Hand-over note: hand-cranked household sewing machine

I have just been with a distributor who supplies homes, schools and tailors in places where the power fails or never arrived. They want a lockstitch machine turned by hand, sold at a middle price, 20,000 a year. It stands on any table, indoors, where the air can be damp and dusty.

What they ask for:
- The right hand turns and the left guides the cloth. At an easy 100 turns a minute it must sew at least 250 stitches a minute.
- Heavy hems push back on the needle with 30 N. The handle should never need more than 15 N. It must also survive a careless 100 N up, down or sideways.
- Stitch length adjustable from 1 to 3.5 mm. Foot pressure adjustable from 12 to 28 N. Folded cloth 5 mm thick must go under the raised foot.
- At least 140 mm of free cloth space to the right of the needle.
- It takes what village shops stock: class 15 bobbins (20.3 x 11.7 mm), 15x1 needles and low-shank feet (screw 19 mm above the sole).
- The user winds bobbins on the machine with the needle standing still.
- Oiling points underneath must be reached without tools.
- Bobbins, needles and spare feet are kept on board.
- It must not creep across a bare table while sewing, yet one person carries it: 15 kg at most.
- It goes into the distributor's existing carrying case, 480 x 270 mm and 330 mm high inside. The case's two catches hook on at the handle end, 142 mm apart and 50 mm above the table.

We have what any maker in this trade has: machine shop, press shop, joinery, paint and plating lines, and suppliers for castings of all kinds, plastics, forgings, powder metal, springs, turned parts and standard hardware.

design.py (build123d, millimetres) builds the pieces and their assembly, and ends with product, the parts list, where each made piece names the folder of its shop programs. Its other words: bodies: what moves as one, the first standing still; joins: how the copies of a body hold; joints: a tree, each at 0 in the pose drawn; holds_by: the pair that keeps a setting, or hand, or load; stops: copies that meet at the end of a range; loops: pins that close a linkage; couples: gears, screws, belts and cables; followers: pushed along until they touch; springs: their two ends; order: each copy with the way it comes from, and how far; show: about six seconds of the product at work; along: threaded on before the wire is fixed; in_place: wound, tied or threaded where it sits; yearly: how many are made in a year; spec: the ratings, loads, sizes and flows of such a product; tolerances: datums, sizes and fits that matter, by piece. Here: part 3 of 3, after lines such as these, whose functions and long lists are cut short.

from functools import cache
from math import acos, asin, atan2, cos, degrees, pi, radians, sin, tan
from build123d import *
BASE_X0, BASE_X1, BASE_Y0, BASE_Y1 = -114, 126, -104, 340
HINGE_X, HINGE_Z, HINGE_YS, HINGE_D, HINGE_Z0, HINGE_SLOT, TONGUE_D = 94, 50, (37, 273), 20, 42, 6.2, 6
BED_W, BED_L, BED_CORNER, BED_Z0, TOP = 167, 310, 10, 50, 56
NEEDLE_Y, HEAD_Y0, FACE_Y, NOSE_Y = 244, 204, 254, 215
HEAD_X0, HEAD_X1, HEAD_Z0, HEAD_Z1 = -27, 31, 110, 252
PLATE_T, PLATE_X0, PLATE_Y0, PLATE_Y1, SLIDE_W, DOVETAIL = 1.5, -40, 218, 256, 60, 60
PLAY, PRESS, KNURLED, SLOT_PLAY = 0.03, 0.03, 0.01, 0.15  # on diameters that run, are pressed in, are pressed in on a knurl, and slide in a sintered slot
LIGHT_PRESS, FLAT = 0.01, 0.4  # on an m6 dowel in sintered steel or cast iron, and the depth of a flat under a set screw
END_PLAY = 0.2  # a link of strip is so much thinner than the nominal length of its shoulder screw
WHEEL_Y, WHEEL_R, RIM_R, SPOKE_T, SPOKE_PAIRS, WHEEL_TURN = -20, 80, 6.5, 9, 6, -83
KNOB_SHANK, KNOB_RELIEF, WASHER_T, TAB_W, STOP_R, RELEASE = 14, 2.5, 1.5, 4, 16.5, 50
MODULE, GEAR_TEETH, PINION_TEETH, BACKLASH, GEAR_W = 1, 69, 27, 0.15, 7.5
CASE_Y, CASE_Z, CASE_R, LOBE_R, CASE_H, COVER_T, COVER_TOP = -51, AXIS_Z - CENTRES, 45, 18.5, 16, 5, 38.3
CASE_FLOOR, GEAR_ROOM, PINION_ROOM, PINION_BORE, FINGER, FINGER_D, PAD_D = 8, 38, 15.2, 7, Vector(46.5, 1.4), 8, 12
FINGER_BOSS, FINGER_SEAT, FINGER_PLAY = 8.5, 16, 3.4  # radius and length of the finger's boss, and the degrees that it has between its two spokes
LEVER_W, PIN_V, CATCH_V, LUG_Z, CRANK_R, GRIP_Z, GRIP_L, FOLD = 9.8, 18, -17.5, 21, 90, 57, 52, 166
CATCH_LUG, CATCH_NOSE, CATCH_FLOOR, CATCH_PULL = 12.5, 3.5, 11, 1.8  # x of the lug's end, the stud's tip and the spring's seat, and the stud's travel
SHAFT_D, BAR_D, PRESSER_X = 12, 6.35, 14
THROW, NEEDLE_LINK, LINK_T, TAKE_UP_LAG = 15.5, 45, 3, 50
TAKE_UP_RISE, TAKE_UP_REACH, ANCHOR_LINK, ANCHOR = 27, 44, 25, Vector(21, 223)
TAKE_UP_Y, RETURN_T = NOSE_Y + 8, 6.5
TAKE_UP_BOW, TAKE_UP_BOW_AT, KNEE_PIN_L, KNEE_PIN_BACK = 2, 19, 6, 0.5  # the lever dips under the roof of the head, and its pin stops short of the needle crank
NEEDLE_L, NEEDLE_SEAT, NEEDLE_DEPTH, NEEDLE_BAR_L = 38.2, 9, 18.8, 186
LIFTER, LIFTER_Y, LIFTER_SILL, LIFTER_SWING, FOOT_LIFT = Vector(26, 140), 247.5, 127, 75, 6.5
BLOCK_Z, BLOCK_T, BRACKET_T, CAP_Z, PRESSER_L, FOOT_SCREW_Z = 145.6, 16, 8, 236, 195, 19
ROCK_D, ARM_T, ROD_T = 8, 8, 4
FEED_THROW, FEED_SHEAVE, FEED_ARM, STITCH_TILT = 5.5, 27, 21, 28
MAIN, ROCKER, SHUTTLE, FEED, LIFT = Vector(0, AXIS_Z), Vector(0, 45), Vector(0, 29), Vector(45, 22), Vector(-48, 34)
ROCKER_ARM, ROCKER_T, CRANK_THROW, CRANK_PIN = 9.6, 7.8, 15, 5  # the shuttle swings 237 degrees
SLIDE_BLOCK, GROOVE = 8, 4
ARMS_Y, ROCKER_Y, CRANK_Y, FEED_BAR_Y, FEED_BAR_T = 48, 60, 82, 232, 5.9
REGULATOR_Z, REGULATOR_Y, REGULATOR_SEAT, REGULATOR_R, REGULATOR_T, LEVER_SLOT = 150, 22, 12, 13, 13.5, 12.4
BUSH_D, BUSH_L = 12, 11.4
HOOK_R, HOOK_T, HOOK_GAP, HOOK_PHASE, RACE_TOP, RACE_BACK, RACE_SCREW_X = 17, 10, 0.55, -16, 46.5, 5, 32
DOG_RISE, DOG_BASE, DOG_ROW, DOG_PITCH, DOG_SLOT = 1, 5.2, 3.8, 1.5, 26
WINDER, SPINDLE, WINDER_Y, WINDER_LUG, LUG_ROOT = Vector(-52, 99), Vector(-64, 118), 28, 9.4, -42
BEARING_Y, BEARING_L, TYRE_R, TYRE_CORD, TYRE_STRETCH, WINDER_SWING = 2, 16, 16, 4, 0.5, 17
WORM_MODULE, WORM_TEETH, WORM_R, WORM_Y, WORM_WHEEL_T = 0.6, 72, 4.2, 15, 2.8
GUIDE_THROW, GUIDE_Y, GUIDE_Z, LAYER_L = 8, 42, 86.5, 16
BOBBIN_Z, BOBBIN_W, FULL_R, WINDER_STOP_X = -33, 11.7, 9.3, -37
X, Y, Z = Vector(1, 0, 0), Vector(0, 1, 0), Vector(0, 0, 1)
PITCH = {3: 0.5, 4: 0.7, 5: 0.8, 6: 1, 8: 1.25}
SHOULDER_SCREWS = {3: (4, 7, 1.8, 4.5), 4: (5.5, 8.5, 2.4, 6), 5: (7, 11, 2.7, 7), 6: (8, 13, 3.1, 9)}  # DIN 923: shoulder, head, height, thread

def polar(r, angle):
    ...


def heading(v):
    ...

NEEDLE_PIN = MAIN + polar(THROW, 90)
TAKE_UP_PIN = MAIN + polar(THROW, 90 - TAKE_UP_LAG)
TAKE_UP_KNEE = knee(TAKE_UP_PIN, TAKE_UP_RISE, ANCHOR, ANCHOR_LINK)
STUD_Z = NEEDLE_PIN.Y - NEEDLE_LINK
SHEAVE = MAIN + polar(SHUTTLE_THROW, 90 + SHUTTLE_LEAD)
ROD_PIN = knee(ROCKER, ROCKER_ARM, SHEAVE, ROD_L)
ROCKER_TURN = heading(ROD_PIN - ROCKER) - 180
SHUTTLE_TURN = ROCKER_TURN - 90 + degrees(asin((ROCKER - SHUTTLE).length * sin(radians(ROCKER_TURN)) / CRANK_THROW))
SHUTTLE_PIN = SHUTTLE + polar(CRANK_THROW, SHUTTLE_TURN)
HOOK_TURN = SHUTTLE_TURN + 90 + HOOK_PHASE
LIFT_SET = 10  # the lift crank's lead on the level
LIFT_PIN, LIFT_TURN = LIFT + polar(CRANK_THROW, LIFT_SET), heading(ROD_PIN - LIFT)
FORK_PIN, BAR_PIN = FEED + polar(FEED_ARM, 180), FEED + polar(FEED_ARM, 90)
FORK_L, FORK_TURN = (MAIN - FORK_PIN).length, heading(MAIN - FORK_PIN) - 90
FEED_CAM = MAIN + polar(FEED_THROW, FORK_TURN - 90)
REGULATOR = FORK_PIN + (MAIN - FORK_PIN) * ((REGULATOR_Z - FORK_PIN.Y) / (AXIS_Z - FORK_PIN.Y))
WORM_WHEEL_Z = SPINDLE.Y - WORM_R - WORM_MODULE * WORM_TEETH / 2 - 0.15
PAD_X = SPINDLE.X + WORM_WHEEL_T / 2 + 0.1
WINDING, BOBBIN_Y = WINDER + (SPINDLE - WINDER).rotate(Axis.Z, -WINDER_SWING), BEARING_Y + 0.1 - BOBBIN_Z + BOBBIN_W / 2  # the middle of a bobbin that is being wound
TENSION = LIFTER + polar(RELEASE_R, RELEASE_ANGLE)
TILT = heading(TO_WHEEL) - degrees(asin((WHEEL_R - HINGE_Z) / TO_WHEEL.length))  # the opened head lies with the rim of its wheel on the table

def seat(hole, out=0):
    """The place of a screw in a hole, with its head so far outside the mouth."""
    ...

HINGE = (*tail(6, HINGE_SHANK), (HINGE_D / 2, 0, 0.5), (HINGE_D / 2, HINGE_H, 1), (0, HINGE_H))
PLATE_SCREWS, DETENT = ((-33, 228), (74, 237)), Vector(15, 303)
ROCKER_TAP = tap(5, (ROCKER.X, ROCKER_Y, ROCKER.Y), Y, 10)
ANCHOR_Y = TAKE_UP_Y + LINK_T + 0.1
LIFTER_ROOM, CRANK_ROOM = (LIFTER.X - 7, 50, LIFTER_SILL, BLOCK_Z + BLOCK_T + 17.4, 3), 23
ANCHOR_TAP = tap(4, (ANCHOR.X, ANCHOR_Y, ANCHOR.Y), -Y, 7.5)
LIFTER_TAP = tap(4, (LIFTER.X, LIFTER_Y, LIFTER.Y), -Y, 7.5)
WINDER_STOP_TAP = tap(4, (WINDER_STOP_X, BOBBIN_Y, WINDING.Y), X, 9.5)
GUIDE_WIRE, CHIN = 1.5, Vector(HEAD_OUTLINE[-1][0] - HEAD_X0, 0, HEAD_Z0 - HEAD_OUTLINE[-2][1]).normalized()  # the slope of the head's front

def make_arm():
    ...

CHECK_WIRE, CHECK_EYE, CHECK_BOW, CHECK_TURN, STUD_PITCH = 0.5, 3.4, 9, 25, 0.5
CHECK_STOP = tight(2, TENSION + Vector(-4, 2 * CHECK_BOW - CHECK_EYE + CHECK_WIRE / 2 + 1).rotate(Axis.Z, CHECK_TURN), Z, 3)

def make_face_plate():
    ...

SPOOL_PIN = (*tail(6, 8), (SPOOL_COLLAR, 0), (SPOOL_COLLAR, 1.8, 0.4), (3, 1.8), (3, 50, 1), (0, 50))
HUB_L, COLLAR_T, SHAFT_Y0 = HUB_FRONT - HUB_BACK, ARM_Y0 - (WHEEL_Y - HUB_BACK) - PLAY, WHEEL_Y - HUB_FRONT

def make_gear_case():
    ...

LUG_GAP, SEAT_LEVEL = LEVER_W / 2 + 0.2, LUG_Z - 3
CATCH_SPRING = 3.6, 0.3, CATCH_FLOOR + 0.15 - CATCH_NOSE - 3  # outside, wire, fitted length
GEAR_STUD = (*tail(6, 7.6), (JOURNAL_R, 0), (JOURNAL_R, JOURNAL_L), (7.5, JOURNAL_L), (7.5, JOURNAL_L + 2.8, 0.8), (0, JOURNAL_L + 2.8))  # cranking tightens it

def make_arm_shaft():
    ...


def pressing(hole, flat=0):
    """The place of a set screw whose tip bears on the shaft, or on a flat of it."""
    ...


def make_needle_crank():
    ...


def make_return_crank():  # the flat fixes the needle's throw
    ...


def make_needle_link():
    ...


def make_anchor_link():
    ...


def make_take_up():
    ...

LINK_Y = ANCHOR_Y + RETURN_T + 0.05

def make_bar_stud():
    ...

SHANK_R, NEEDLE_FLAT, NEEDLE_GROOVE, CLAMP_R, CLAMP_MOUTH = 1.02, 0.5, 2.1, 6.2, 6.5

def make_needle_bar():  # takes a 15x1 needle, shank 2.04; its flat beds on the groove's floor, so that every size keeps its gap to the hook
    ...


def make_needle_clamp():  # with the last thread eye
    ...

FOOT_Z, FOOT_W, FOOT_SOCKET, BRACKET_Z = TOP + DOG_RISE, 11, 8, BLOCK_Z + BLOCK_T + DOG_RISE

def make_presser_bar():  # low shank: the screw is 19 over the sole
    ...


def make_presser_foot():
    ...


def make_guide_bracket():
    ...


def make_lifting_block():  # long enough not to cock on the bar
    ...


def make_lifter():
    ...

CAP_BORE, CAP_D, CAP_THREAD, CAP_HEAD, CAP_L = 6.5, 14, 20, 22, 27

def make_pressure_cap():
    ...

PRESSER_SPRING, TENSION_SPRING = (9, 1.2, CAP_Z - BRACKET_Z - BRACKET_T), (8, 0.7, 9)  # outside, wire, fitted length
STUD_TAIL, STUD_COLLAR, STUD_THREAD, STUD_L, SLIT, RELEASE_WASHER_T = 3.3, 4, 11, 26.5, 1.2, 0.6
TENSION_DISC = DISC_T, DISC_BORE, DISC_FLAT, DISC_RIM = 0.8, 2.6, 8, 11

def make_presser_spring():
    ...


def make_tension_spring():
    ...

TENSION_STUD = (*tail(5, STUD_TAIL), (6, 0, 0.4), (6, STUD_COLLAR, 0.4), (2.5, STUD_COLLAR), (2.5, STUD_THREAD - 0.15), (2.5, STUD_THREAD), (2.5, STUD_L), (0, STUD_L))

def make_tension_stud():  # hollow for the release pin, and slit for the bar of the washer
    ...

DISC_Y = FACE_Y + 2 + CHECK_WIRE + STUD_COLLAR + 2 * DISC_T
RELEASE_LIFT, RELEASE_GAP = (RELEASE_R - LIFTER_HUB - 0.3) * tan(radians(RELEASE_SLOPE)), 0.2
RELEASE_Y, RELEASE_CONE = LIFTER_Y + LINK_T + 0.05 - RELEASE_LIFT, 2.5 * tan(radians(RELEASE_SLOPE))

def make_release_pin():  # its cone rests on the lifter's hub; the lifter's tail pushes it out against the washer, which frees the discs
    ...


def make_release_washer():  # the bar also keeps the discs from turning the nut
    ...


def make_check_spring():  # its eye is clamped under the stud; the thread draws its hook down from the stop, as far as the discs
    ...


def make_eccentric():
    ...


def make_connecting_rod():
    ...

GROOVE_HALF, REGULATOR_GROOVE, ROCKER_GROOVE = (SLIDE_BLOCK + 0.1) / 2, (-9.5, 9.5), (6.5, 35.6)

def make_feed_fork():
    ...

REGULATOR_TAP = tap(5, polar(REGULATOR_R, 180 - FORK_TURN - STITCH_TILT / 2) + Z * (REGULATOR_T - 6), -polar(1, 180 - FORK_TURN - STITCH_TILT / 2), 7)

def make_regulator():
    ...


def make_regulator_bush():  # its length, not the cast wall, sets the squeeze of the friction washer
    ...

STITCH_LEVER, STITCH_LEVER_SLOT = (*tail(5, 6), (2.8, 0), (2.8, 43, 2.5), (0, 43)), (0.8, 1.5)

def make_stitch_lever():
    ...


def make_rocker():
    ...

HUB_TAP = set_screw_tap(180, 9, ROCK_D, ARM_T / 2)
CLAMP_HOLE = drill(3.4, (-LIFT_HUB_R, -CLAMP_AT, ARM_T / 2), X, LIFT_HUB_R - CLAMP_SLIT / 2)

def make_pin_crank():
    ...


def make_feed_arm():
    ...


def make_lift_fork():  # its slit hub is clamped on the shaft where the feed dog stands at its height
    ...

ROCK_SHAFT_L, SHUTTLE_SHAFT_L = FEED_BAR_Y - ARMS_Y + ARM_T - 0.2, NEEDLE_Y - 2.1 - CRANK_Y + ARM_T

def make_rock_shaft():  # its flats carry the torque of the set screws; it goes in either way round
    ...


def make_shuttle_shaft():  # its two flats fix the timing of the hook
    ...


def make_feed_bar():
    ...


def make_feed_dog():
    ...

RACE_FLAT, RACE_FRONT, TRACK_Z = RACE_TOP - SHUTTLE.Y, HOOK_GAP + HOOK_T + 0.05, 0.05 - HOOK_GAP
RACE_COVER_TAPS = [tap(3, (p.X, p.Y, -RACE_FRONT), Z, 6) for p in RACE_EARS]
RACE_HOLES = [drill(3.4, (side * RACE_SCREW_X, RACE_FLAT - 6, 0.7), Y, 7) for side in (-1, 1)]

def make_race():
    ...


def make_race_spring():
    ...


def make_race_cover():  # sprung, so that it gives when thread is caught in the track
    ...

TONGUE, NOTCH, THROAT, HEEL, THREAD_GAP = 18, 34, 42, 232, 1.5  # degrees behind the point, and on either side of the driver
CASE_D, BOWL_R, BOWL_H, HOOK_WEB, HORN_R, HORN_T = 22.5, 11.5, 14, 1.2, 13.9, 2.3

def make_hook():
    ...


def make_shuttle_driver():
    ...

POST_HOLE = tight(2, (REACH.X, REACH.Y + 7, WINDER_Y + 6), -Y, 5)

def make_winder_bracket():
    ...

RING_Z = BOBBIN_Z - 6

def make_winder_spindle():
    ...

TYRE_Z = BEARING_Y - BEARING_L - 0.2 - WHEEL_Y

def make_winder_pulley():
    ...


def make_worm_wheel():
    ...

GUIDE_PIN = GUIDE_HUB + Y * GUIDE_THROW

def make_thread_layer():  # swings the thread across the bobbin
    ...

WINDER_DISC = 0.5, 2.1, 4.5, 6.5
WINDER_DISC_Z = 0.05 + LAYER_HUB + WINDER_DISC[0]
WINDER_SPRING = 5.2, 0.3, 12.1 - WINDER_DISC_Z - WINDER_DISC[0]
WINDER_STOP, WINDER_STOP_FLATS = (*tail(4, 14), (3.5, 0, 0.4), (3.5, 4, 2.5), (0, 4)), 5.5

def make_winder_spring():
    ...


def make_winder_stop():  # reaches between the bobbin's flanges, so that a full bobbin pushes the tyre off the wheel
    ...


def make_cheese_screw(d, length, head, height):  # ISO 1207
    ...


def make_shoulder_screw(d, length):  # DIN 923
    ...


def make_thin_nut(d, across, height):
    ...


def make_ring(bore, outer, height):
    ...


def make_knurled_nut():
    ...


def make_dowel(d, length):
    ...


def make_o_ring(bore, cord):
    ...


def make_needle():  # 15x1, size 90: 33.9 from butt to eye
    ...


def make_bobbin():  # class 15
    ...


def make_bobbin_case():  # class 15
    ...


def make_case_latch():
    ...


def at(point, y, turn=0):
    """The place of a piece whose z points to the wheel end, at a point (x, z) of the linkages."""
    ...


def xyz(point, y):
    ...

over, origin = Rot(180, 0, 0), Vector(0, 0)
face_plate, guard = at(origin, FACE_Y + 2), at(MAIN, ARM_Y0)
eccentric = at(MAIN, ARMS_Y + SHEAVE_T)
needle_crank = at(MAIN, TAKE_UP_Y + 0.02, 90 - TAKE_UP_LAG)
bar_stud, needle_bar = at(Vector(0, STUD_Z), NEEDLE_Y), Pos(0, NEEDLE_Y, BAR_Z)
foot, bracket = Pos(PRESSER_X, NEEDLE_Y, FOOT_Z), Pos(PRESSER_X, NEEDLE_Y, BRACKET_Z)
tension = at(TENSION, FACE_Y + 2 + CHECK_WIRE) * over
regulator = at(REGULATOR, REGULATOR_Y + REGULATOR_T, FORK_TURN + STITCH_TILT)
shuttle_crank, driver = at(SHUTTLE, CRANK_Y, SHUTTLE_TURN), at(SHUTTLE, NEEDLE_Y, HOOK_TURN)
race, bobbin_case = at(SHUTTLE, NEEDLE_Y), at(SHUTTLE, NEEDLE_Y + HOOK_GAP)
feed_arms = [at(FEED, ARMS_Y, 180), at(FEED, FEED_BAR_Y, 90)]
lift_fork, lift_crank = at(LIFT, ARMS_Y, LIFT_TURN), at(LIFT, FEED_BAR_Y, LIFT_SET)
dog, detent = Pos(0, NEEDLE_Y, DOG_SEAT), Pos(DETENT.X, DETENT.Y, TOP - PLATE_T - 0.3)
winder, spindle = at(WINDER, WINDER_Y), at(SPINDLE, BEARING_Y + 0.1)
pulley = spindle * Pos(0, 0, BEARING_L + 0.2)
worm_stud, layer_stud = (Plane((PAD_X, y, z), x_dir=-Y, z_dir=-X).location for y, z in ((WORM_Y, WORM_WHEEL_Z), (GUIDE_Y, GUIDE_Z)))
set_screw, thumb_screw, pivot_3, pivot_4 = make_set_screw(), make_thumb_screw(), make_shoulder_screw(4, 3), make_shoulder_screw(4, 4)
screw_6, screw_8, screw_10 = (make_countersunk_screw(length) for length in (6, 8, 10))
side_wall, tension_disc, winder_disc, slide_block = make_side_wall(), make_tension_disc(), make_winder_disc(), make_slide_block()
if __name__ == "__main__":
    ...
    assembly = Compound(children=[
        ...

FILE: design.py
        *[needle_crank * pressing(h, FLAT) * set_screw for h in make_needle_crank.holes[:2]],  # Crank screw
        at(TAKE_UP_PIN, ANCHOR_Y + RETURN_T, heading(NEEDLE_PIN - TAKE_UP_PIN)) * make_return_crank(),  # Return crank-1
        at(NEEDLE_PIN, ANCHOR_Y + RETURN_T) * over * pivot_3,  # Link screw-1

        at(TAKE_UP_PIN, ANCHOR_Y - 0.04, heading(TAKE_UP_KNEE - TAKE_UP_PIN)) * make_take_up(),  # Take-up lever-1
        at(TAKE_UP_KNEE, TAKE_UP_Y + KNEE_PIN_BACK + KNEE_PIN_L) * make_dowel(4, KNEE_PIN_L),  # Take-up pin-1
        at(ANCHOR, ANCHOR_Y + LINK_T + 0.05 - END_PLAY / 2, heading(TAKE_UP_KNEE - ANCHOR)) * make_anchor_link(),  # Anchor link-1
        seat(ANCHOR_TAP) * pivot_3,  # Anchor screw-1
        at(NEEDLE_PIN, LINK_Y + LINK_T - END_PLAY / 2, -90) * make_needle_link(),  # Needle link-1
        bar_stud * make_bar_stud(),  # Bar stud-1
        bar_stud * Pos(0, 0, -5 - (BAR_D - PLAY) / 2) * over * set_screw,  # Stud screw-1
        needle_bar * make_needle_bar(),  # Needle bar-1
        needle_bar * make_needle_clamp(),  # Needle clamp-1
        needle_bar * seat(make_needle_clamp.holes[0], SHANK_R + 6 - CLAMP_MOUTH) * thumb_screw,  # Thumb screw-2
        needle_bar * Pos(0, 0, NEEDLE_SEAT) * make_needle(),  # Needle-1
        foot * Pos(0, 0, FOOT_SOCKET) * make_presser_bar(),  # Presser bar-1
        foot * make_presser_foot(),  # Presser foot-1
        foot * seat(make_presser_foot.holes[0]) * thumb_screw,  # Thumb screw-3
        Pos(PRESSER_X, NEEDLE_Y, BLOCK_Z) * make_lifting_block(),  # Lifting block-1
        bracket * make_guide_bracket(),  # Guide bracket-1
        bracket * pressing(make_guide_bracket.holes[0]) * set_screw,  # Bracket screw-1
        bracket * Pos(0, 0, BRACKET_T) * make_presser_spring(),  # Presser spring-1
        Pos(PRESSER_X, NEEDLE_Y, CAP_Z) * make_pressure_cap(),  # Pressure cap-1
        at(LIFTER, LIFTER_Y + LINK_T + 0.05) * make_lifter(),  # Lifter-1
        seat(LIFTER_TAP) * pivot_3,  # Lifter screw-1
        tension * make_tension_stud(),  # Tension stud-1
        at(TENSION, RELEASE_Y) * over * make_release_pin(),  # Release pin-1

        tension * Pos(0, 0, STUD_COLLAR + DISC_T) * over * tension_disc,  # Tension disc-1
        tension * Pos(0, 0, STUD_COLLAR + DISC_T) * tension_disc,  # Tension disc-2
        at(TENSION, DISC_Y) * over * make_release_washer(),  # Release washer-1
        at(TENSION, DISC_Y + RELEASE_WASHER_T) * over * make_tension_spring(),  # Tension spring-1
        at(TENSION, DISC_Y + RELEASE_WASHER_T + TENSION_SPRING[2]) * over * make_knurled_nut(),  # Tension nut-1
        tension * Rot(0, 0, -CHECK_TURN) * Pos(CHECK_EYE, 1, -CHECK_WIRE / 2) * Rot(90, 0, 180) * make_check_spring(),  # Check spring-1

        face_plate * seat(CHECK_STOP, -2) * make_dowel(2, 5),  # Spring stop-1
        eccentric * make_eccentric(),  # Eccentric-1
        eccentric * pressing(make_eccentric.holes[0], FLAT) * set_screw,  # Eccentric screw-1
        at(SHEAVE, ARMS_Y + ROD_T + 0.06, heading(ROD_PIN - SHEAVE)) * make_connecting_rod(),  # Connecting rod-1
        at(ROD_PIN, ROCKER_Y - ROCKER_T - 0.1) * make_shoulder_screw(4, 8),  # Rod screw-1
        at(ROCKER, ROCKER_Y - 0.1, ROCKER_TURN) * make_rocker(),  # Rocker-1
        seat(ROCKER_TAP) * make_shoulder_screw(5, 5),  # Rocker screw-1
        at(SHUTTLE, CRANK_Y - ARM_T + SHUTTLE_SHAFT_L, SHUTTLE_TURN) * make_shuttle_shaft(),  # Shuttle shaft-1
        shuttle_crank * make_pin_crank(),  # Pin crank-1
        shuttle_crank * Pos(CRANK_THROW, 0) * make_dowel(CRANK_PIN, 26),  # Crank pin-1
        shuttle_crank * Pos(CRANK_THROW, 0, ARM_T) * make_ring(5.3, 8, 14),  # Pin sleeve-1
        at(SHUTTLE_PIN, ROCKER_Y - 0.1, ROCKER_TURN) * slide_block,  # Slide block-1
        shuttle_crank * pressing(HUB_TAP, FLAT) * set_screw,  # Hub screw-1
        driver * make_shuttle_driver(),  # Shuttle driver-1
        driver * pressing(make_shuttle_driver.holes[0], FLAT) * set_screw,  # Hub screw-2
        race * make_race(),  # Race-1
        *[race * seat(h) * make_cheese_screw(3, 12, 5.5, 2) for h in RACE_HOLES],  # Race screw
        race * Pos(0, 0, -RACE_FRONT - PLATE_T) * make_race_cover(),  # Race cover-1
        *[race * seat(h, PLATE_T) * make_race_spring() for h in RACE_COVER_TAPS],  # Race spring
        *[race * seat(h) * make_shoulder_screw(3, 6) for h in RACE_COVER_TAPS],  # Race cover screw
        at(SHUTTLE, NEEDLE_Y + HOOK_GAP, HOOK_TURN) * make_hook(),  # Hook-1
        bobbin_case * make_bobbin_case(),  # Bobbin case-1
        bobbin_case * make_case_latch(),  # Case latch-1
        bobbin_case * Pos(0, 0, -13.15) * make_bobbin(),  # Bobbin-1
        at(FORK_PIN, ARMS_Y - ARM_T - 0.05 - END_PLAY / 2, FORK_TURN) * make_feed_fork(),  # Feed fork-1
        at(FORK_PIN, ARMS_Y - ARM_T) * pivot_4,  # Fork screw-1
        at(REGULATOR, ARMS_Y - ARM_T - 0.2) * make_dowel(CRANK_PIN, 8),  # Fork pin-1
        regulator * slide_block,  # Slide block-2
        at(REGULATOR, REGULATOR_Y) * make_regulator_bush(),  # Regulator bush-1
        regulator * make_regulator(),  # Regulator-1
        regulator * seat(REGULATOR_TAP) * make_stitch_lever(),  # Stitch lever-1
        at(REGULATOR, REGULATOR_Y) * make_shoulder_screw(6, 12),  # Regulator screw-1
        at(REGULATOR, REGULATOR_Y - BUSH_L - 0.1) * make_ring(8.4, 16, 0.5),  # Friction washer-1
        *[at(axis, FEED_BAR_Y - 0.1, turn) * make_rock_shaft() for axis, turn in ((FEED, 90), (LIFT, LIFT_SET))],  # Rock shaft
        *[place * make_feed_arm() for place in feed_arms],  # Feed arm
        *[place * pressing(HUB_TAP, FLAT) * set_screw for place in (*feed_arms, lift_crank)],  # Hub screw
        lift_fork * make_lift_fork(),  # Lift fork-1
        lift_fork * seat(CLAMP_HOLE) * make_cheese_screw(3, 12, 5.5, 2),  # Clamp screw-1
        lift_crank * make_pin_crank(),  # Pin crank-2
        at(LIFT_PIN, FEED_BAR_Y - ARM_T + 16) * make_dowel(CRANK_PIN, 16),  # Lift pin-1
        at(origin, FEED_BAR_Y + FEED_BAR_T + 0.1) * make_feed_bar(),  # Feed bar-1
        at(BAR_PIN, FEED_BAR_Y) * over * make_shoulder_screw(4, 6),  # Bar screw-1
        dog * make_feed_dog(),  # Feed dog-1
        *[dog * seat(h) * screw_8 for h in make_feed_dog.holes],  # Dog screw
        winder * make_winder_bracket(),  # Winder bracket-1
        winder * over * make_shoulder_screw(6, 10),  # Winder screw-1
        winder * over * Pos(0, 0, WINDER_LUG + 0.1) * make_ring(8.4, 16, 0.5),  # Friction washer-2
        winder * seat(POST_HOLE, -3.5) * make_dowel(2, 12),  # Thread post-1
        spindle * make_winder_spindle(),  # Winder spindle-1
        pulley * make_winder_pulley(),  # Winder pulley-1
        pulley * Pos(0, 0, TYRE_Z) * make_o_ring(2 * (TYRE_R - TYRE_CORD), TYRE_CORD),  # Tyre-1
        spindle * Pos(0, 0, RING_Z) * make_o_ring(3.5, 1.5),  # Bobbin ring-1
        worm_stud * Pos(0, 0, 0.05) * make_worm_wheel(),  # Worm wheel-1
        worm_stud * pivot_3,  # Worm screw-1
        worm_stud * Pos(0, GUIDE_THROW, 0.1) * make_dowel(3, 8),  # Worm pin-1
        layer_stud * Pos(0, 0, 0.05) * make_thread_layer(),  # Thread layer-1
        layer_stud * make_shoulder_screw(3, 12),  # Layer screw-1
        *[layer_stud * Pos(0, 0, WINDER_DISC_Z) * side * winder_disc for side in (over, Location())],  # Winder disc
        layer_stud * Pos(0, 0, WINDER_DISC_Z + WINDER_DISC[0]) * make_winder_spring(),  # Winder spring-1
        seat(WINDER_STOP_TAP, WINDER_STOP_X - WINDING.X - FULL_R - 4) * make_winder_stop(),  # Winder stop-1
        seat(WINDER_STOP_TAP) * make_thin_nut(4, 7, 2.2),  # Winder nut-1
    ])


def copies(name, *numbers):
    return [f"{name}-{k}" for k in numbers]


def one(*names):
    return [name if name[-1].isdigit() else f"{name}-1" for name in names]


def male(d, z0, z1, pitch=None):
    return {"male": True, "d": d, "pitch": pitch or PITCH[d], "from": [0, 0, z0], "to": [0, 0, z1]}


def male_tail(profile, pitch=None):
    r, tip = profile[1]
    return male(2 * r, tip, 0, pitch)


def made(material, finish, *names):
    return {name: {"folder": name.lower().replace(" ", "_").replace("-", "_"), "material": material, "finish": finish} for name in names}


def screws(name, d, z0, z1, *names, pitch=None):
    return {n: {"bought": name, "material": "steel", "finish": "nickel", "threads": [male(d, z0, z1, pitch)]} for n in names}


def shoulder_screws(d, length, *names):
    return screws(f"slotted shoulder screw DIN 923 M{d} x {length}, with locking patch", d, 0, -SHOULDER_SCREWS[d][3], *names)


def standard(name, *names):
    return {n: {"bought": name} for n in names}


def female(make):
    return [{"male": False, "d": h["tap"], "pitch": h.get("pitch") or PITCH[h["tap"]], "from": list(h["at"]),
             "to": list(Vector(h["at"]) + Vector(h["along"]) * h["tap_depth"])} for h in make.holes if "tap" in h]


def hinge(name, on, point, y, axis=-Y, **more):
    return {"name": name, "type": "hinge", "on": on, "moves": name, "at": xyz(point, y), "axis": axis, **more}


def slide(name, on, where, axis, low, high, **more):
    return {"name": name, "type": "slide", "on": on, "moves": name, "at": where, "axis": axis, "range": [low, high], **more}


def block_room(groove, now=0):
    """How far a slide block can go each way in its groove."""
    return groove[0] + SLIDE_BLOCK / 2 - now, groove[1] - SLIDE_BLOCK / 2 - now


def pin(first, second, point, y, along=None):
    loop = {"between": [first, second], "at": xyz(point, y), "axis": -Y}
    return loop if along is None else {**loop, "type": "slot", "along": xyz(polar(1, along), 0)}


def put(way, travel, *names, **more):
    return [{"put": one(*n) if isinstance(n, list) else [n] if n[0] == "@" else one(n), "from": way, "travel": travel, **more} for n in names]


def lead(name, *path):
    return [{"put": [name] if name[0] == "@" else one(name), "path": list(path)}]


def first(name):
    return [{"put": one(name)}]


def group(name, steps):
    return [{"group": name, "steps": steps}]


def out_of(hole, turn):
    """The way a set screw comes from, in a piece that is turned so far."""
    return xyz(-Vector(hole["along"]).rotate(Axis.Z, turn), 0)


ENAMEL, WOOD, STEEL, CHROME = "black paint", "walnut", "steel", "chrome"
pieces = {
    **made("walnut", WOOD, "Side wall", "Catch wall", "End wall", "Partition", "Front rail", "Back rail", "End rail", "Lid", "Grip"),
    **made("plywood", "plywood", "Bottom"),
    **made("cast iron", ENAMEL, "Bed", "Arm", "Belt guard", "Handwheel", "Gear case", "Gear cover", "Crank gear"),
    **made("cast steel", CHROME, "Crank lever"),
    **made("steel DC01", "nickel", "Catch plate", "Rear cover", "Face plate", "Slide plate", "Clutch washer", "Take-up lever", "Tension disc", "Race cover",
           "Release washer", "Winder disc", "Catch knob"),
    **made("spring steel", "nickel", "Needle plate"),
    **made("stainless steel 304", "stainless steel", "Thread guide"),
    **made("sintered bronze", "bronze", "Slide block"),
    **made("steel C45", "nickel", "Lifter"),
    **made("mild steel S235", STEEL, "Needle link", "Anchor link", "Connecting rod", "Feed fork"),
    **made("sintered steel", STEEL, "Collar", "Pinion", "Needle crank", "Return crank", "Bar stud", "Needle clamp", "Guide bracket", "Lifting block", "Eccentric", "Regulator", "Rocker",
           "Pin crank", "Feed arm", "Lift fork", "Feed bar", "Race", "Shuttle driver", "Regulator bush"),
    **made("sintered steel", "blackened steel", "Worm wheel", "Thread layer"),
    **made("cast steel", ENAMEL, "Winder bracket"),
    **made("case-hardening steel 16MnCr5", STEEL, "Hook", "Feed dog"),
    **made("cast steel", "nickel", "Presser foot"),
    **made("steel C45", STEEL, "Arm shaft", "Rock shaft", "Shuttle shaft", "Needle bar", "Presser bar", "Hinge tongue"),
    **made("free-cutting steel 11SMnPb30", "nickel", "Clutch knob", "Pressure cap", "Winder spindle"),
    **made("free-cutting steel 11SMnPb30", "blackened steel", "Winder pulley"),
    **made("cold-heading steel C10C", "nickel", "Hinge", "Gear stud", "Tension stud", "Stitch lever", "Spool pin", "Winder stop"),
    **made("bolt steel 23MnB4", "nickel", "Pinion stud", "Grip pin", "Catch stud", "Release pin"),
    **made("brass C260", "brass", "Grip washer"),
    **made("felt", "#b08868 felt", "Spool felt"),
    **made("spring steel", STEEL, "Presser spring", "Tension spring", "Check spring", "Catch spring", "Race spring", "Winder spring"),
    **screws("slotted countersunk wood screw DIN 97 3.5 x 13", 3.5, -2, -13, "Catch screw", pitch=-1.6),
    **screws("slotted countersunk screw ISO 2009 M3 x 6", 3, -1.65, -6, "Face screw", "Plate screw"),
    **screws("slotted countersunk screw ISO 2009 M3 x 8", 3, -1.65, -8, "Stop screw", "Dog screw"),
    **screws("slotted countersunk screw ISO 2009 M3 x 10", 3, -1.65, -10, "Guard screw", "Cover screw"),
    **screws("slotted cheese head screw ISO 1207 M6 x 16", 6, 0, -16, "Arm screw"),
    **screws("slotted cheese head screw ISO 1207 M3 x 12", 3, 0, -12, "Race screw", "Clamp screw"),
    **screws("knurled thumb screw M3 x 6, with collar, head 12 x 7.5", 3, 0, -6, "Thumb screw"),
    **shoulder_screws(4, 3, "Link screw", "Anchor screw", "Lifter screw", "Worm screw"),
    **shoulder_screws(4, 4, "Fork screw"), **shoulder_screws(4, 6, "Bar screw"), **shoulder_screws(4, 8, "Rod screw"), **shoulder_screws(5, 5, "Rocker screw"),
    **shoulder_screws(6, 12, "Regulator screw"), **shoulder_screws(6, 10, "Winder screw"), **shoulder_screws(3, 12, "Layer screw"), **shoulder_screws(3, 6, "Race cover screw"),
    **standard("ISO4026 M4x5", "Tongue screw", "Crank screw", "Stud screw", "Bracket screw", "Eccentric screw", "Hub screw"),
    **screws("hexagon bolt ISO 4017 M6 x 20, 8.8, with locking patch", 6, 0, -20, "Crank bolt"), **standard("ISO7040 M6", "Hinge nut"), **standard("ISO7089 M6", "Hinge washer"),
    **standard("ISO4035 M4", "Winder nut"), **standard("DIN466 M5", "Tension nut"), **standard("DIN137 M8", "Friction washer"),
    **standard("ISO2338 2.5x18", "Hinge pin"), **standard("ISO2338 4x22", "Lever pin"),
    **standard("ISO2338 4x6", "Take-up pin"), **standard("ISO2338 5x8", "Fork pin"), **standard("ISO2338 5x12", "Arm dowel"),
    **standard("ISO2338 2x5", "Spring stop"), **standard("ISO2338 3x8", "Worm pin"), **standard("ISO2338 8x35", "Finger"),
    **standard("ORING 24x4", "Tyre"), **standard("ORING 3.5x1.5", "Bobbin ring"),
    **{name: {"bought": f"hardened dowel pin {d} m6 x {length}, steel, ISO 8734", "material": "hardened steel", "finish": "ground steel"}
       for name, d, length in (("Crank pin", CRANK_PIN, 26), ("Lift pin", CRANK_PIN, 16), ("Thread post", 2, 12))},
    "Collar pin": {"bought": "slotted spring pin ISO 8752 3 x 24, heavy duty, 6.32 kN", "material": "spring steel", "finish": "oiled spring steel"},
    **screws("ball plunger M4 x 9, slot, steel, 4 to 9 N, with locking patch", 4, -9, 0, "Slide plunger"),
    "Slide ball": {"bought": "ball plunger M4 x 9, slot, steel, 4 to 9 N, with locking patch", "material": "hardened steel", "finish": "hardened steel"},
    "Pin sleeve": {"bought": "round spacer M5 x 14, bore 5.3, outside 8, steel", "material": "steel", "finish": "zinc steel"},
    "Finger pad": {"bought": "rubber tube 7.6 x 12, NBR, 13 long", "material": "rubber NBR", "finish": "black rubber"},
    "Rubber foot": {"bought": "round rubber foot 16 x 1.5, NBR, for gluing", "material": "rubber NBR", "finish": "black rubber"},
    "Needle": {"bought": "sewing machine needle 15x1, size 90", "material": "hardened steel", "finish": "nickel"},
    "Bobbin": {"bought": "class 15 bobbin 20.3 x 11.7", "material": "steel", "finish": "nickel"},
    "Bobbin case": {"bought": "class 15 bobbin case with latch and tension spring", "material": "steel", "finish": "nickel"},
    "Case latch": {"bought": "class 15 bobbin case with latch and tension spring", "material": "spring steel", "finish": "nickel"},
    "Spool": {"bought": "card tube for sewing thread", "material": "card", "finish": "white plastic", "prop": True},
    "Thread": {"bought": "sewing thread, wound", "material": "fabric", "finish": "#f08cc0 fabric", "prop": True},
}
for name, threads in {
        "Hinge": [male_tail(HINGE)], "Gear stud": [male_tail(GEAR_STUD)], "Stitch lever": [male_tail(STITCH_LEVER)],
        "Winder stop": [male_tail(WINDER_STOP)], "Spool pin": [male_tail(SPOOL_PIN)], "Face plate": female(make_face_plate),
        "Tension stud": [male_tail(TENSION_STUD, STUD_PITCH), male(5, STUD_L, STUD_THREAD)], "Clutch knob": [male(8, -KNOB_SHANK, -KNOB_RELIEF)], "Pressure cap": [male(10, 0, CAP_THREAD, 1)],
        "Arm": female(make_arm), "Arm shaft": female(make_arm_shaft), "Gear case": female(make_gear_case), "Regulator": female(make_regulator)}.items():
    pieces[name]["threads"] = threads
pieces["Check spring"]["flexible"] = True

GEAR_AT, GEAR_Y = Vector(0, CASE_Z), CASE_Y - CASE_FLOOR - 0.05
SPRING_Y, CATCH_AT = DISC_Y + RELEASE_WASHER_T, Vector(0, GEAR_Y - LUG_Z, CASE_Z + CATCH_V)
BRAKE_AT = Vector(PAD_X - WINDER_DISC_Z - WINDER_DISC[0], GUIDE_Y, GUIDE_Z)

FOOT_RISE = LIFTER_ROOM[3] - BRACKET_Z - BRACKET_T
LEVER_WAY = xyz(polar(1, 180 + STITCH_TILT / 2), 0)
SEWN = 4 * 360 * PINION_TEETH / GEAR_TEETH  # the crank's turn for four stitches

product = {
    "name": "Hand-crank sewing machine",
    "yearly": 20000,
    "pieces": pieces,
    "bodies": {
        "base": one("Bottom"),
        "head": one("Bed", "Arm", "Belt guard", "Rear cover", "Thumb screw", "Face plate", "Needle plate", "Spool pin", "Spool felt", "Spool", "Thread",
                    "Gear case", "Crank bolt", "Gear cover", "Gear stud", "Pinion stud", "Anchor screw", "Presser spring", "Lifter screw",
                    "Tension stud", "Tension disc", "Tension spring", "Check spring", "Spring stop", "Rocker screw", "Race", "Race cover",
                    "Bobbin case", "Case latch", "Regulator bush", "Friction washer-2", "Slide plunger", "Winder stop", "Winder nut") + copies("Arm screw", 1, 2, 3)
                + [c for n in ("Hinge tongue", "Tongue screw", "Guard screw", "Face screw", "Plate screw", "Cover screw", "Race screw",
                               "Race cover screw", "Race spring", "Arm dowel", "Thread guide") for c in copies(n, 1, 2)],
        "slide": one("Slide plate"),
        "detent": one("Slide ball"),
        "crank": one("Crank gear", "Catch spring"),
        "catch": one("Catch stud", "Catch knob"),
        "fold": one("Crank lever", "Lever pin", "Grip pin", "Grip washer"),
        "grip": one("Grip"),
        "pinion": one("Pinion", "Finger", "Finger pad"),

        "wheel": one("Handwheel"),
        "shaft": one("Arm shaft", "Collar", "Collar pin", "Clutch washer", "Needle crank", "Crank screw", "Crank screw-2", "Return crank", "Link screw", "Eccentric", "Eccentric screw"),
        "clutch": one("Clutch knob", "Stop screw"),
        "needle link": one("Needle link"),
        "needle": one("Needle bar", "Bar stud", "Stud screw", "Needle clamp", "Thumb screw-2", "Needle"),
        "take-up": one("Take-up lever"),
        "anchor": one("Anchor link", "Take-up pin"),
        "presser": one("Presser bar", "Presser foot", "Thumb screw-3", "Guide bracket", "Bracket screw"),
        "lifter": one("Lifter"),
        "raise": one("Lifting block"),
        "pressure": one("Pressure cap"),
        "tension": one("Tension nut"),
        "disc": one("Tension disc-2"),
        "release": one("Release pin"),
        "washer": one("Release washer"),
        "rod": one("Connecting rod"),
        "rocker": one("Rocker", "Rod screw"),
        "shuttle": one("Shuttle shaft", "Pin crank", "Crank pin", "Pin sleeve", "Hub screw", "Hub screw-2", "Shuttle driver"),
        "shuttle block": one("Slide block"),
        "feed block": one("Slide block-2"),
        "hook": one("Hook"),
        "bobbin": one("Bobbin"),
        "stitch": one("Regulator", "Stitch lever", "Regulator screw", "Friction washer"),
        "feed": one("Rock shaft", "Feed arm", "Feed arm-2", "Hub screw-3", "Hub screw-4", "Fork screw", "Bar screw"),
        "fork": one("Feed fork", "Fork pin"),
        "lift": one("Rock shaft-2", "Lift fork", "Pin crank-2", "Lift pin", "Hub screw-5", "Clamp screw"),
        "dog": one("Feed bar", "Feed dog", "Dog screw", "Dog screw-2"),
        "winder": one("Winder bracket", "Winder screw", "Thread post", "Worm screw", "Layer screw", "Winder disc", "Winder spring"),
        "brake": one("Winder disc-2"),
        "spindle": one("Winder spindle", "Winder pulley", "Tyre", "Bobbin ring"),
        "worm wheel": one("Worm wheel", "Worm pin"),
        "layer": one("Thread layer"),
    },
    "joins": [
        *[one("Bottom", n) + ["glue"] for n in ("Side wall", "Side wall-2", "Catch wall", "End wall", "Partition", *copies("Rubber foot", 1, 2, 3, 4))],
        *[one(a, b) + ["glue"] for a in ("Side wall", "Side wall-2") for b in ("Catch wall", "End wall")],
        *[one(*pair) + ["glue"] for pair in (("Front rail", "Side wall"), ("Back rail", "Side wall-2"), ("End rail", "End wall"))],
        *[one(guide, "Arm") + ["glue"] for guide in copies("Thread guide", 1, 2)],
        *[one("Lid", n) + ["rests"] for n in ("Front rail", "Back rail")],
        *[one(*pair) + ["press"] for pair in (
            ("Hinge pin", "Hinge"), ("Hinge pin-2", "Hinge-2"), ("Spring stop", "Face plate"), ("Collar pin", "Collar"),
            ("Collar pin", "Arm shaft"), ("Pinion stud", "Gear case"), ("Lever pin", "Crank lever"), ("Grip pin", "Crank lever"), ("Take-up pin", "Anchor link"),
            ("Crank pin", "Pin crank"), ("Lift pin", "Pin crank-2"), ("Fork pin", "Feed fork"), ("Thread post", "Winder bracket"), ("Worm pin", "Worm wheel"),
            ("Winder pulley", "Winder spindle"), ("Finger", "Pinion"), ("Regulator bush", "Arm"), ("Finger pad", "Finger"),
            ("Arm dowel", "Bed"), ("Arm dowel-2", "Bed"), ("Catch knob", "Catch stud"))],
        one("Lift fork", "Rock shaft-2") + ["clamp"],
        one("Spool felt", "Arm") + ["rests"], one("Spool", "Spool felt") + ["rests"], one("Thread", "Spool") + ["linked"],  # the spool turns on its pin
    ],
    "joints": [
        hinge("head", "base", Vector(HINGE_X, HINGE_Z), HINGE_YS[0], Y, range=[0, TILT], holds_by="hand"),  # it is laid right back, until the wheel rests on the table
        slide("slide", "head", [0, PLATE_Y1, TOP], Y, 0, BED_L - PLATE_Y1, comes_out=True, holds_by=one("Slide ball", "Slide plate")),
        slide("detent", "head", DETENT + Z * (TOP - PLATE_T), -Z, 0, 0.8),
        hinge("crank", "head", GEAR_AT, GEAR_Y, Y, after={"head": 0, "stitch": 0, "shaft": 0, "wheel": 0}),  # it turns at any stitch length, and at any tilt but the last degree, where its grip can meet the table
        hinge("fold", "crank", GEAR_AT + Y * PIN_V, GEAR_Y - LUG_Z, -X, range=[0, FOLD], after={"catch": CATCH_PULL}, holds_by=one("Catch stud", "Crank lever")),
        slide("catch", "crank", CATCH_AT + X * LUG_GAP, X, 0, CATCH_PULL),
        hinge("grip", "fold", GEAR_AT - Y * CRANK_R, GEAR_Y - GRIP_Z),
        hinge("pinion", "head", MAIN, CASE_Y),
        hinge("wheel", "pinion", MAIN, WHEEL_Y, range=[0, FINGER_PLAY]),  # the shaft runs in the arm, and the wheel on the shaft's collar, with play at the finger
        hinge("shaft", "wheel", MAIN, WHEEL_Y, after={"clutch": RELEASE, "head": 0, "stitch": 0, "wheel": 0}, holds_by=one("Clutch washer", "Handwheel")),
        {**hinge("clutch", "shaft", MAIN, SHAFT_Y0, range=[0, RELEASE], holds_by=one("Clutch knob", "Clutch washer")), "type": "screw", "pitch": PITCH[8]},
        hinge("needle link", "shaft", NEEDLE_PIN, LINK_Y),
        slide("needle", "head", [0, NEEDLE_Y, STUD_Z], Z, -2 * THROW, 0),
        hinge("take-up", "shaft", TAKE_UP_PIN, TAKE_UP_Y),
        hinge("anchor", "head", ANCHOR, ANCHOR_Y),
        hinge("lifter", "head", LIFTER, LIFTER_Y, range=[0, LIFTER_SWING], holds_by=one("Lifter", "Lifting block")),
        slide("raise", "head", [PRESSER_X, NEEDLE_Y, BLOCK_Z], Z, 0, FOOT_LIFT),
        slide("presser", "raise", [PRESSER_X, NEEDLE_Y, BRACKET_Z], Z, -DOG_RISE, FOOT_RISE),  # it slides in the arm, and the block only pushes it up
        {"name": "pressure", "type": "screw", "on": "head", "moves": "pressure", "at": [PRESSER_X, NEEDLE_Y, CAP_Z], "axis": -Z, "pitch": 1, "range": [-1800, 360 * (CAP_Z + CAP_HEAD - HEAD_Z1)],
         "holds_by": one("Pressure cap", "Presser spring")},  # it also screws right out
        {**hinge("tension", "head", TENSION, FACE_Y, range=[-1000, 1440], holds_by=one("Tension nut", "Tension spring")), "type": "screw", "pitch": PITCH[5]},  # it also screws right off
        slide("disc", "head", xyz(TENSION, DISC_Y), Y, 0, RELEASE_LIFT - RELEASE_GAP),
        slide("release", "head", xyz(TENSION, FACE_Y), Y, 0, RELEASE_LIFT),
        slide("washer", "head", xyz(TENSION, SPRING_Y), Y, 0, RELEASE_LIFT - RELEASE_GAP),
        hinge("rod", "shaft", SHEAVE, ARMS_Y),
        hinge("rocker", "head", ROCKER, ROCKER_Y),
        slide("shuttle block", "rocker", xyz(SHUTTLE_PIN, ROCKER_Y - 2), xyz(polar(1, ROCKER_TURN - 90), 0), *block_room(ROCKER_GROOVE, (SHUTTLE_PIN - ROCKER).length)),
        hinge("shuttle", "head", SHUTTLE, NEEDLE_Y),
        hinge("hook", "shuttle", SHUTTLE, NEEDLE_Y + HOOK_GAP + HOOK_T / 2, range=[-THREAD_GAP, THREAD_GAP]),  # it runs in the race, loose between the horns of the driver
        hinge("bobbin", "head", SHUTTLE, NEEDLE_Y + HOOK_GAP + BOWL_H / 2),  # its case rides on the hook's post, is kept still by its finger, and unlatches
        hinge("stitch", "head", REGULATOR, REGULATOR_Y, range=[-STITCH_TILT, 0], after={"head": 0}, holds_by=one("Friction washer", "Regulator bush")),
        slide("feed block", "stitch", xyz(REGULATOR, REGULATOR_Y + REGULATOR_T - 2), xyz(polar(1, FORK_TURN + STITCH_TILT), 0), *block_room(REGULATOR_GROOVE)),
        hinge("feed", "head", FEED, ARMS_Y),
        hinge("fork", "feed", FORK_PIN, ARMS_Y - ARM_T),
        hinge("lift", "head", LIFT, ARMS_Y),
        hinge("dog", "feed", BAR_PIN, FEED_BAR_Y),
        hinge("winder", "head", WINDER, WINDER_Y, Y, range=[0, WINDER_SWING], holds_by=one("Friction washer-2", "Winder screw")),
        hinge("spindle", "winder", SPINDLE, BEARING_Y),
        hinge("worm wheel", "winder", Vector(PAD_X, WORM_WHEEL_Z), WORM_Y, X),
        hinge("layer", "winder", Vector(PAD_X, GUIDE_Z), GUIDE_Y, X),
        slide("brake", "winder", BRAKE_AT, -X, 0, 0.5),  # the thread parts the discs
    ],
    "stops": [{"joint": joint, "at": end, "between": one(a, b)} for joint, end, a, b in (
        ("head", 0, "Bed", "Front rail"), ("slide", 0, "Slide plate", "Needle plate"),
        ("fold", 0, "Crank lever", "Crank gear"), ("fold", FOLD, "Crank lever", "Gear case"), ("catch", 0, "Catch knob", "Crank gear"), ("catch", CATCH_PULL, "Catch stud", "Crank gear"),
        ("clutch", 0, "Clutch knob", "Clutch washer"), ("clutch", RELEASE, "Stop screw", "Clutch washer"),
        ("presser", FOOT_RISE, "Guide bracket", "Arm"), ("lifter", 0, "Lifter", "Arm"), ("lifter", LIFTER_SWING, "Lifter", "Arm"),
        ("stitch", 0, "Stitch lever", "Arm"), ("stitch", -STITCH_TILT, "Stitch lever", "Arm"),
        ("winder", 0, "Winder bracket", "Arm"), ("winder", WINDER_SWING, "Tyre", "Handwheel"))],
    "loops": [
        pin("needle link", "needle", Vector(0, STUD_Z), LINK_Y + 1.5),
        pin("take-up", "anchor", TAKE_UP_KNEE, ANCHOR_Y + 1.5),
        pin("rod", "rocker", ROD_PIN, ARMS_Y + 2),
        pin("shuttle block", "shuttle", SHUTTLE_PIN, ROCKER_Y - 2),
        pin("lift", "rocker", ROD_PIN, ARMS_Y - 2, LIFT_TURN),
        pin("fork", "shaft", FEED_CAM, ARMS_Y - ARM_T - 2, FORK_TURN + 90),
        pin("feed block", "fork", REGULATOR, REGULATOR_Y + REGULATOR_T - 2),
        pin("dog", "lift", LIFT_PIN, FEED_BAR_Y + 3, 0),
        {"between": ["layer", "worm wheel"], "at": [PAD_X - 7, WORM_Y, WORM_WHEEL_Z + GUIDE_THROW], "axis": X, "type": "slot", "along": Vector(0, -GUIDE_PIN.X, GUIDE_PIN.Y).normalized()},
    ],
    "couples": [
        {"follows": "pinion", "drive": "crank", "ratio": GEAR_TEETH / PINION_TEETH, "between": one("Pinion", "Crank gear")},
        {"follows": "worm wheel", "drive": "spindle", "ratio": -1 / WORM_TEETH, "between": one("Worm wheel", "Winder spindle")},
    ],
    "followers": [
        {"joint": "raise", "between": one("Lifting block", "Lifter"), "toward": -1},
        {"joint": "presser", "between": one("Presser foot", "Feed dog", "Needle plate"), "toward": -1},
        {"joint": "disc", "between": one("Tension disc-2", "Tension disc"), "toward": -1},
        {"joint": "release", "between": one("Release pin", "Lifter"), "toward": -1},
        {"joint": "washer", "between": one("Release washer", "Release pin", "Tension disc-2"), "toward": -1},
        {"joint": "brake", "between": one("Winder disc-2", "Winder disc"), "toward": -1},
        {"joint": "detent", "between": one("Slide ball", "Slide plate"), "toward": -1},
    ],
    "springs": [
        {"copy": "Presser spring-1", "from": ["presser", [PRESSER_X, NEEDLE_Y, BRACKET_Z + BRACKET_T]], "to": ["pressure", [PRESSER_X, NEEDLE_Y, CAP_Z]]},
        {"copy": "Tension spring-1", "from": ["washer", xyz(TENSION, SPRING_Y)], "to": ["tension", xyz(TENSION, SPRING_Y + TENSION_SPRING[2])]},
        {"copy": "Winder spring-1", "from": ["brake", BRAKE_AT], "to": ["winder", BRAKE_AT - X * WINDER_SPRING[2]]},
        {"copy": "Catch spring-1", "from": ["catch", CATCH_AT + X * (CATCH_NOSE + 3)], "to": ["crank", CATCH_AT + X * (CATCH_NOSE + 3 + CATCH_SPRING[2])]},
    ],
    "order": [
        *group("fork", first("Feed fork") + put(-Y, 10, "Fork pin", "Slide block-2")),
        *group("eccentric", first("Eccentric") + put(Y, 10, "Connecting rod")),
        *group("shaft", first("Arm shaft") + put(-Y, 45, "Collar") + put(Z, 35, "Collar pin")),  # pinned on the bench, with the collar in a V-block
        *group("arm", [
            *first("Arm"), *put(-Y, 15, "Regulator bush"), *lead("Regulator", Y * 12, -Z * 120), *put(-Y, 25, "Friction washer", "Regulator screw"), *put(LEVER_WAY, 50, "Stitch lever"),
            *lead("@fork", Y * 5, -Z * 170), *lead("@eccentric", Y * 5, -Z * 190), *put(-Y, 270, "@shaft"), *put(X, 50, "Eccentric screw"),
            *group("needle crank", first("Needle crank") + [s for k in (0, 1) for s in put(out_of(make_needle_crank.holes[k], 90 - TAKE_UP_LAG), 20, f"Crank screw-{k + 1}")]),
            *group("anchor", first("Anchor link") + put(Y, 10, "Take-up pin")),
            *put(Y, 50, "@needle crank"), *put(-X, 70, "Take-up lever"), *put(Y, 40, "Return crank", "@anchor", "Anchor screw", "Needle link", "Link screw", "Bar stud"),
            *put(Z, 190, "Needle bar"), *put(Y, 20, "Stud screw", "Lifter", "Lifter screw", "Lifting block", "Guide bracket", "Presser spring"),
            *put(Z, 200, "Presser bar"), *put(Z, 30, "Pressure cap"), *put(Y, 15, "Bracket screw"),
            *put(-Z, 15, "Needle clamp", "Needle"), *put(-Y, 20, "Thumb screw-2"), *put(Y, 20, "Presser foot", "Thumb screw-3"),
            *group("face plate", first("Face plate") + put(Y, 30, "Spring stop", "Check spring", "Tension stud") + put(-Y, 15, "Release pin")
                   + put(Y, 30, "Tension disc", "Tension disc-2", "Release washer", "Tension spring", "Tension nut")),
            *put(Y, 15, "@face plate", copies("Face screw", 1, 2)), *put(X, 15, "Rear cover", "Thumb screw"), *put(Z, 15, "Spool pin"),
            *put(-CHIN.cross(Y), 10, copies("Thread guide", 1, 2)), *group("stop", first("Winder stop") + put(X, 15, "Winder nut")), *put(-X, 15, "@stop"),
            *put(Z, 30, "Belt guard"), *put(-Y, 15, copies("Guard screw", 1, 2)),
        ]),
        *group("head", [
            *first("Bed"),
            *group("driver", first("Shuttle driver") + put(out_of(make_shuttle_driver.holes[0], HOOK_TURN), 10, "Hub screw-2")),
            *group("shuttle crank", first("Pin crank") + put(-Y, 35, "Crank pin", "Pin sleeve", "Slide block") + put(out_of(HUB_TAP, SHUTTLE_TURN), 10, "Hub screw")),
            *group("lift crank", first("Pin crank-2") + put(Y, 20, "Lift pin")),
            *put(-Z, 40, "@shuttle crank"), *put(-Y, 15, "Rocker", "Rocker screw"), *put(-Z, 45, "Feed arm", "Feed arm-2", "Lift fork", "@lift crank"),
            *put(Y, 200, copies("Rock shaft", 1, 2)),
            *[s for k, turn in enumerate((180, 90, LIFT_SET)) for s in put(out_of(HUB_TAP, turn), 8, f"Hub screw-{k + 3}")], *put(out_of(CLAMP_HOLE, LIFT_TURN), 15, "Clamp screw"),
            *lead("Feed bar", Y * 8.2, -Z * 50), *put(Y, 15, "Bar screw"), *put(Y, 200, "Shuttle shaft"),
            *lead("@driver", Y * 15, -Z * 50), *lead("Race", Y * 15, -Z * 50), *put(-Z, 20, copies("Race screw", 1, 2)),
            *group("shuttle", [{"put": one("Bobbin case", "Case latch")}, *put(-Y, 15, "Bobbin"), *put(-Y, 20, "Hook", aside={"Case latch-1": X * 2.5})]),
            *put(Y, 25, "@shuttle", "Race cover", copies("Race spring", 1, 2), copies("Race cover screw", 1, 2)),
            *put(Z, 15, "Feed dog", copies("Dog screw", 1, 2), "Needle plate", copies("Plate screw", 1, 2)), *put(Y, 60, "Slide plate"),
            *put(-Z, 15, ["Slide plunger", "Slide ball"]), *put(Z, 60, copies("Arm dowel", 1, 2), "@arm"), *put(-Z, 25, copies("Arm screw", 1, 2, 3)), *lead("Rod screw", -Y * 14.3, -Z * 45), *put(-Y, 15, "Fork screw"),
            *group("winder", first("Winder bracket") + put(Z, 15, "Thread post") + put(Y, 35, "Winder spindle") + put(Y, 15, "Bobbin ring")
                   + group("pulley", first("Winder pulley") + put(-Y, 10, "Tyre")) + put(-Y, 15, "@pulley")
                   + group("worm wheel", first("Worm wheel") + put(-X, 15, "Worm pin"))
                   + put(-X, 20, "@worm wheel", "Worm screw", "Thread layer", "Winder disc", "Winder disc-2", "Winder spring", "Layer screw")),
            *put(-X, 40, "@winder"), *put(Y, 25, "Friction washer-2", "Winder screw"),
            *put(-Y, 40, "Handwheel", "Clutch washer", "Clutch knob", "Stop screw"),
            *group("crank", [
                *first("Gear case"), *group("pinion", first("Pinion") + put(Y, 30, "Finger", "Finger pad")), *put(Y, 45, "@pinion", "Pinion stud"),
                *group("gear", first("Crank gear") + put(-X, 30, "Catch spring", "Catch stud") + put(X, 10, "Catch knob")),
                *put(-Y, 30, "@gear", "Gear stud", "Gear cover", copies("Cover screw", 1, 2)),
                *put(-Y, 30, "Crank lever", aside={name: X * CATCH_PULL for name in one("Catch stud", "Catch knob")}), *put(X, 25, "Lever pin"), *put(-Y, 70, "Grip", "Grip washer", "Grip pin")]),
            *put(-Y, 40, "@crank"), *put(X, 25, "Crank bolt"),
            *[s for k in (1, 2) for s in group(f"hinge {k}", first(f"Hinge-{k}") + put(Z, 15, f"Hinge tongue-{k}") + put(Y, 25, f"Hinge pin-{k}")) + put(X, 25, f"@hinge {k}")],
            *put(-Z, 10, copies("Tongue screw", 1, 2)),
        ]),
        *first("Side wall"), *put(X, 20, "Catch wall", "End wall", "Partition", "Side wall-2"), *put(Z, 20, "Front rail", "Back rail", "End rail"),
        *put(-Y, 20, copies("Catch plate", 1, 2), copies("Catch screw", 1, 2, 3, 4)), *put(Z, 60, "Lid", "@head"),
        *put(-Z, 30, copies("Hinge washer", 1, 2), copies("Hinge nut", 1, 2), "Bottom", copies("Rubber foot", 1, 2, 3, 4)),

        *put(Z, 60, "Spool felt"), *group("spool", first("Spool") + [{"put": one("Thread"), "in_place": "wound"}]), *put(Z, 60, "@spool"),
    ],
    "tolerances": {"together": [["Bed", "Arm"]]},  # one reamer goes through both; the arm's holes are then eased to a push fit, and the pair is numbered
    "spec": {
        "size": [BASE_X1 - BASE_X0, None, None], "grams": 12700,
        "work": [{"drive": "crank", "by": "hand", "out": "needle", "travel": 2 * THROW, "newtons": 30}, {"drive": "lifter", "by": "finger", "out": "raise", "travel": FOOT_LIFT}],
        "loads": [*[{"on": "Grip-1", "newtons": 100, "way": way} for way in (-Z, Z, X)], *[{"on": n, "newtons": 50, "way": way} for n, way in (("Spool pin-1", X), ("Stitch lever-1", -Z), ("Lifter-1", Z))]],
    },
    "show": [
        {"move": {"lifter": LIFTER_SWING}, "seconds": 0.6},
        {"move": {"lifter": 0}, "seconds": 0.6},
        {"move": {"crank": SEWN, "head": 0, "stitch": 0, "shaft": 0, "wheel": 0}, "seconds": 3.2, "steady": True},
        {"move": {"winder": WINDER_SWING, "clutch": RELEASE}, "seconds": 0.5},
        {"move": {"crank": SEWN + 180, "spindle": -180 * GEAR_TEETH / PINION_TEETH * WHEEL_R / TYRE_R, "shaft": -180 * GEAR_TEETH / PINION_TEETH, "head": 0, "stitch": 0, "wheel": 0, "winder": WINDER_SWING, "clutch": RELEASE}, "seconds": 1.1, "steady": True},
    ],
}
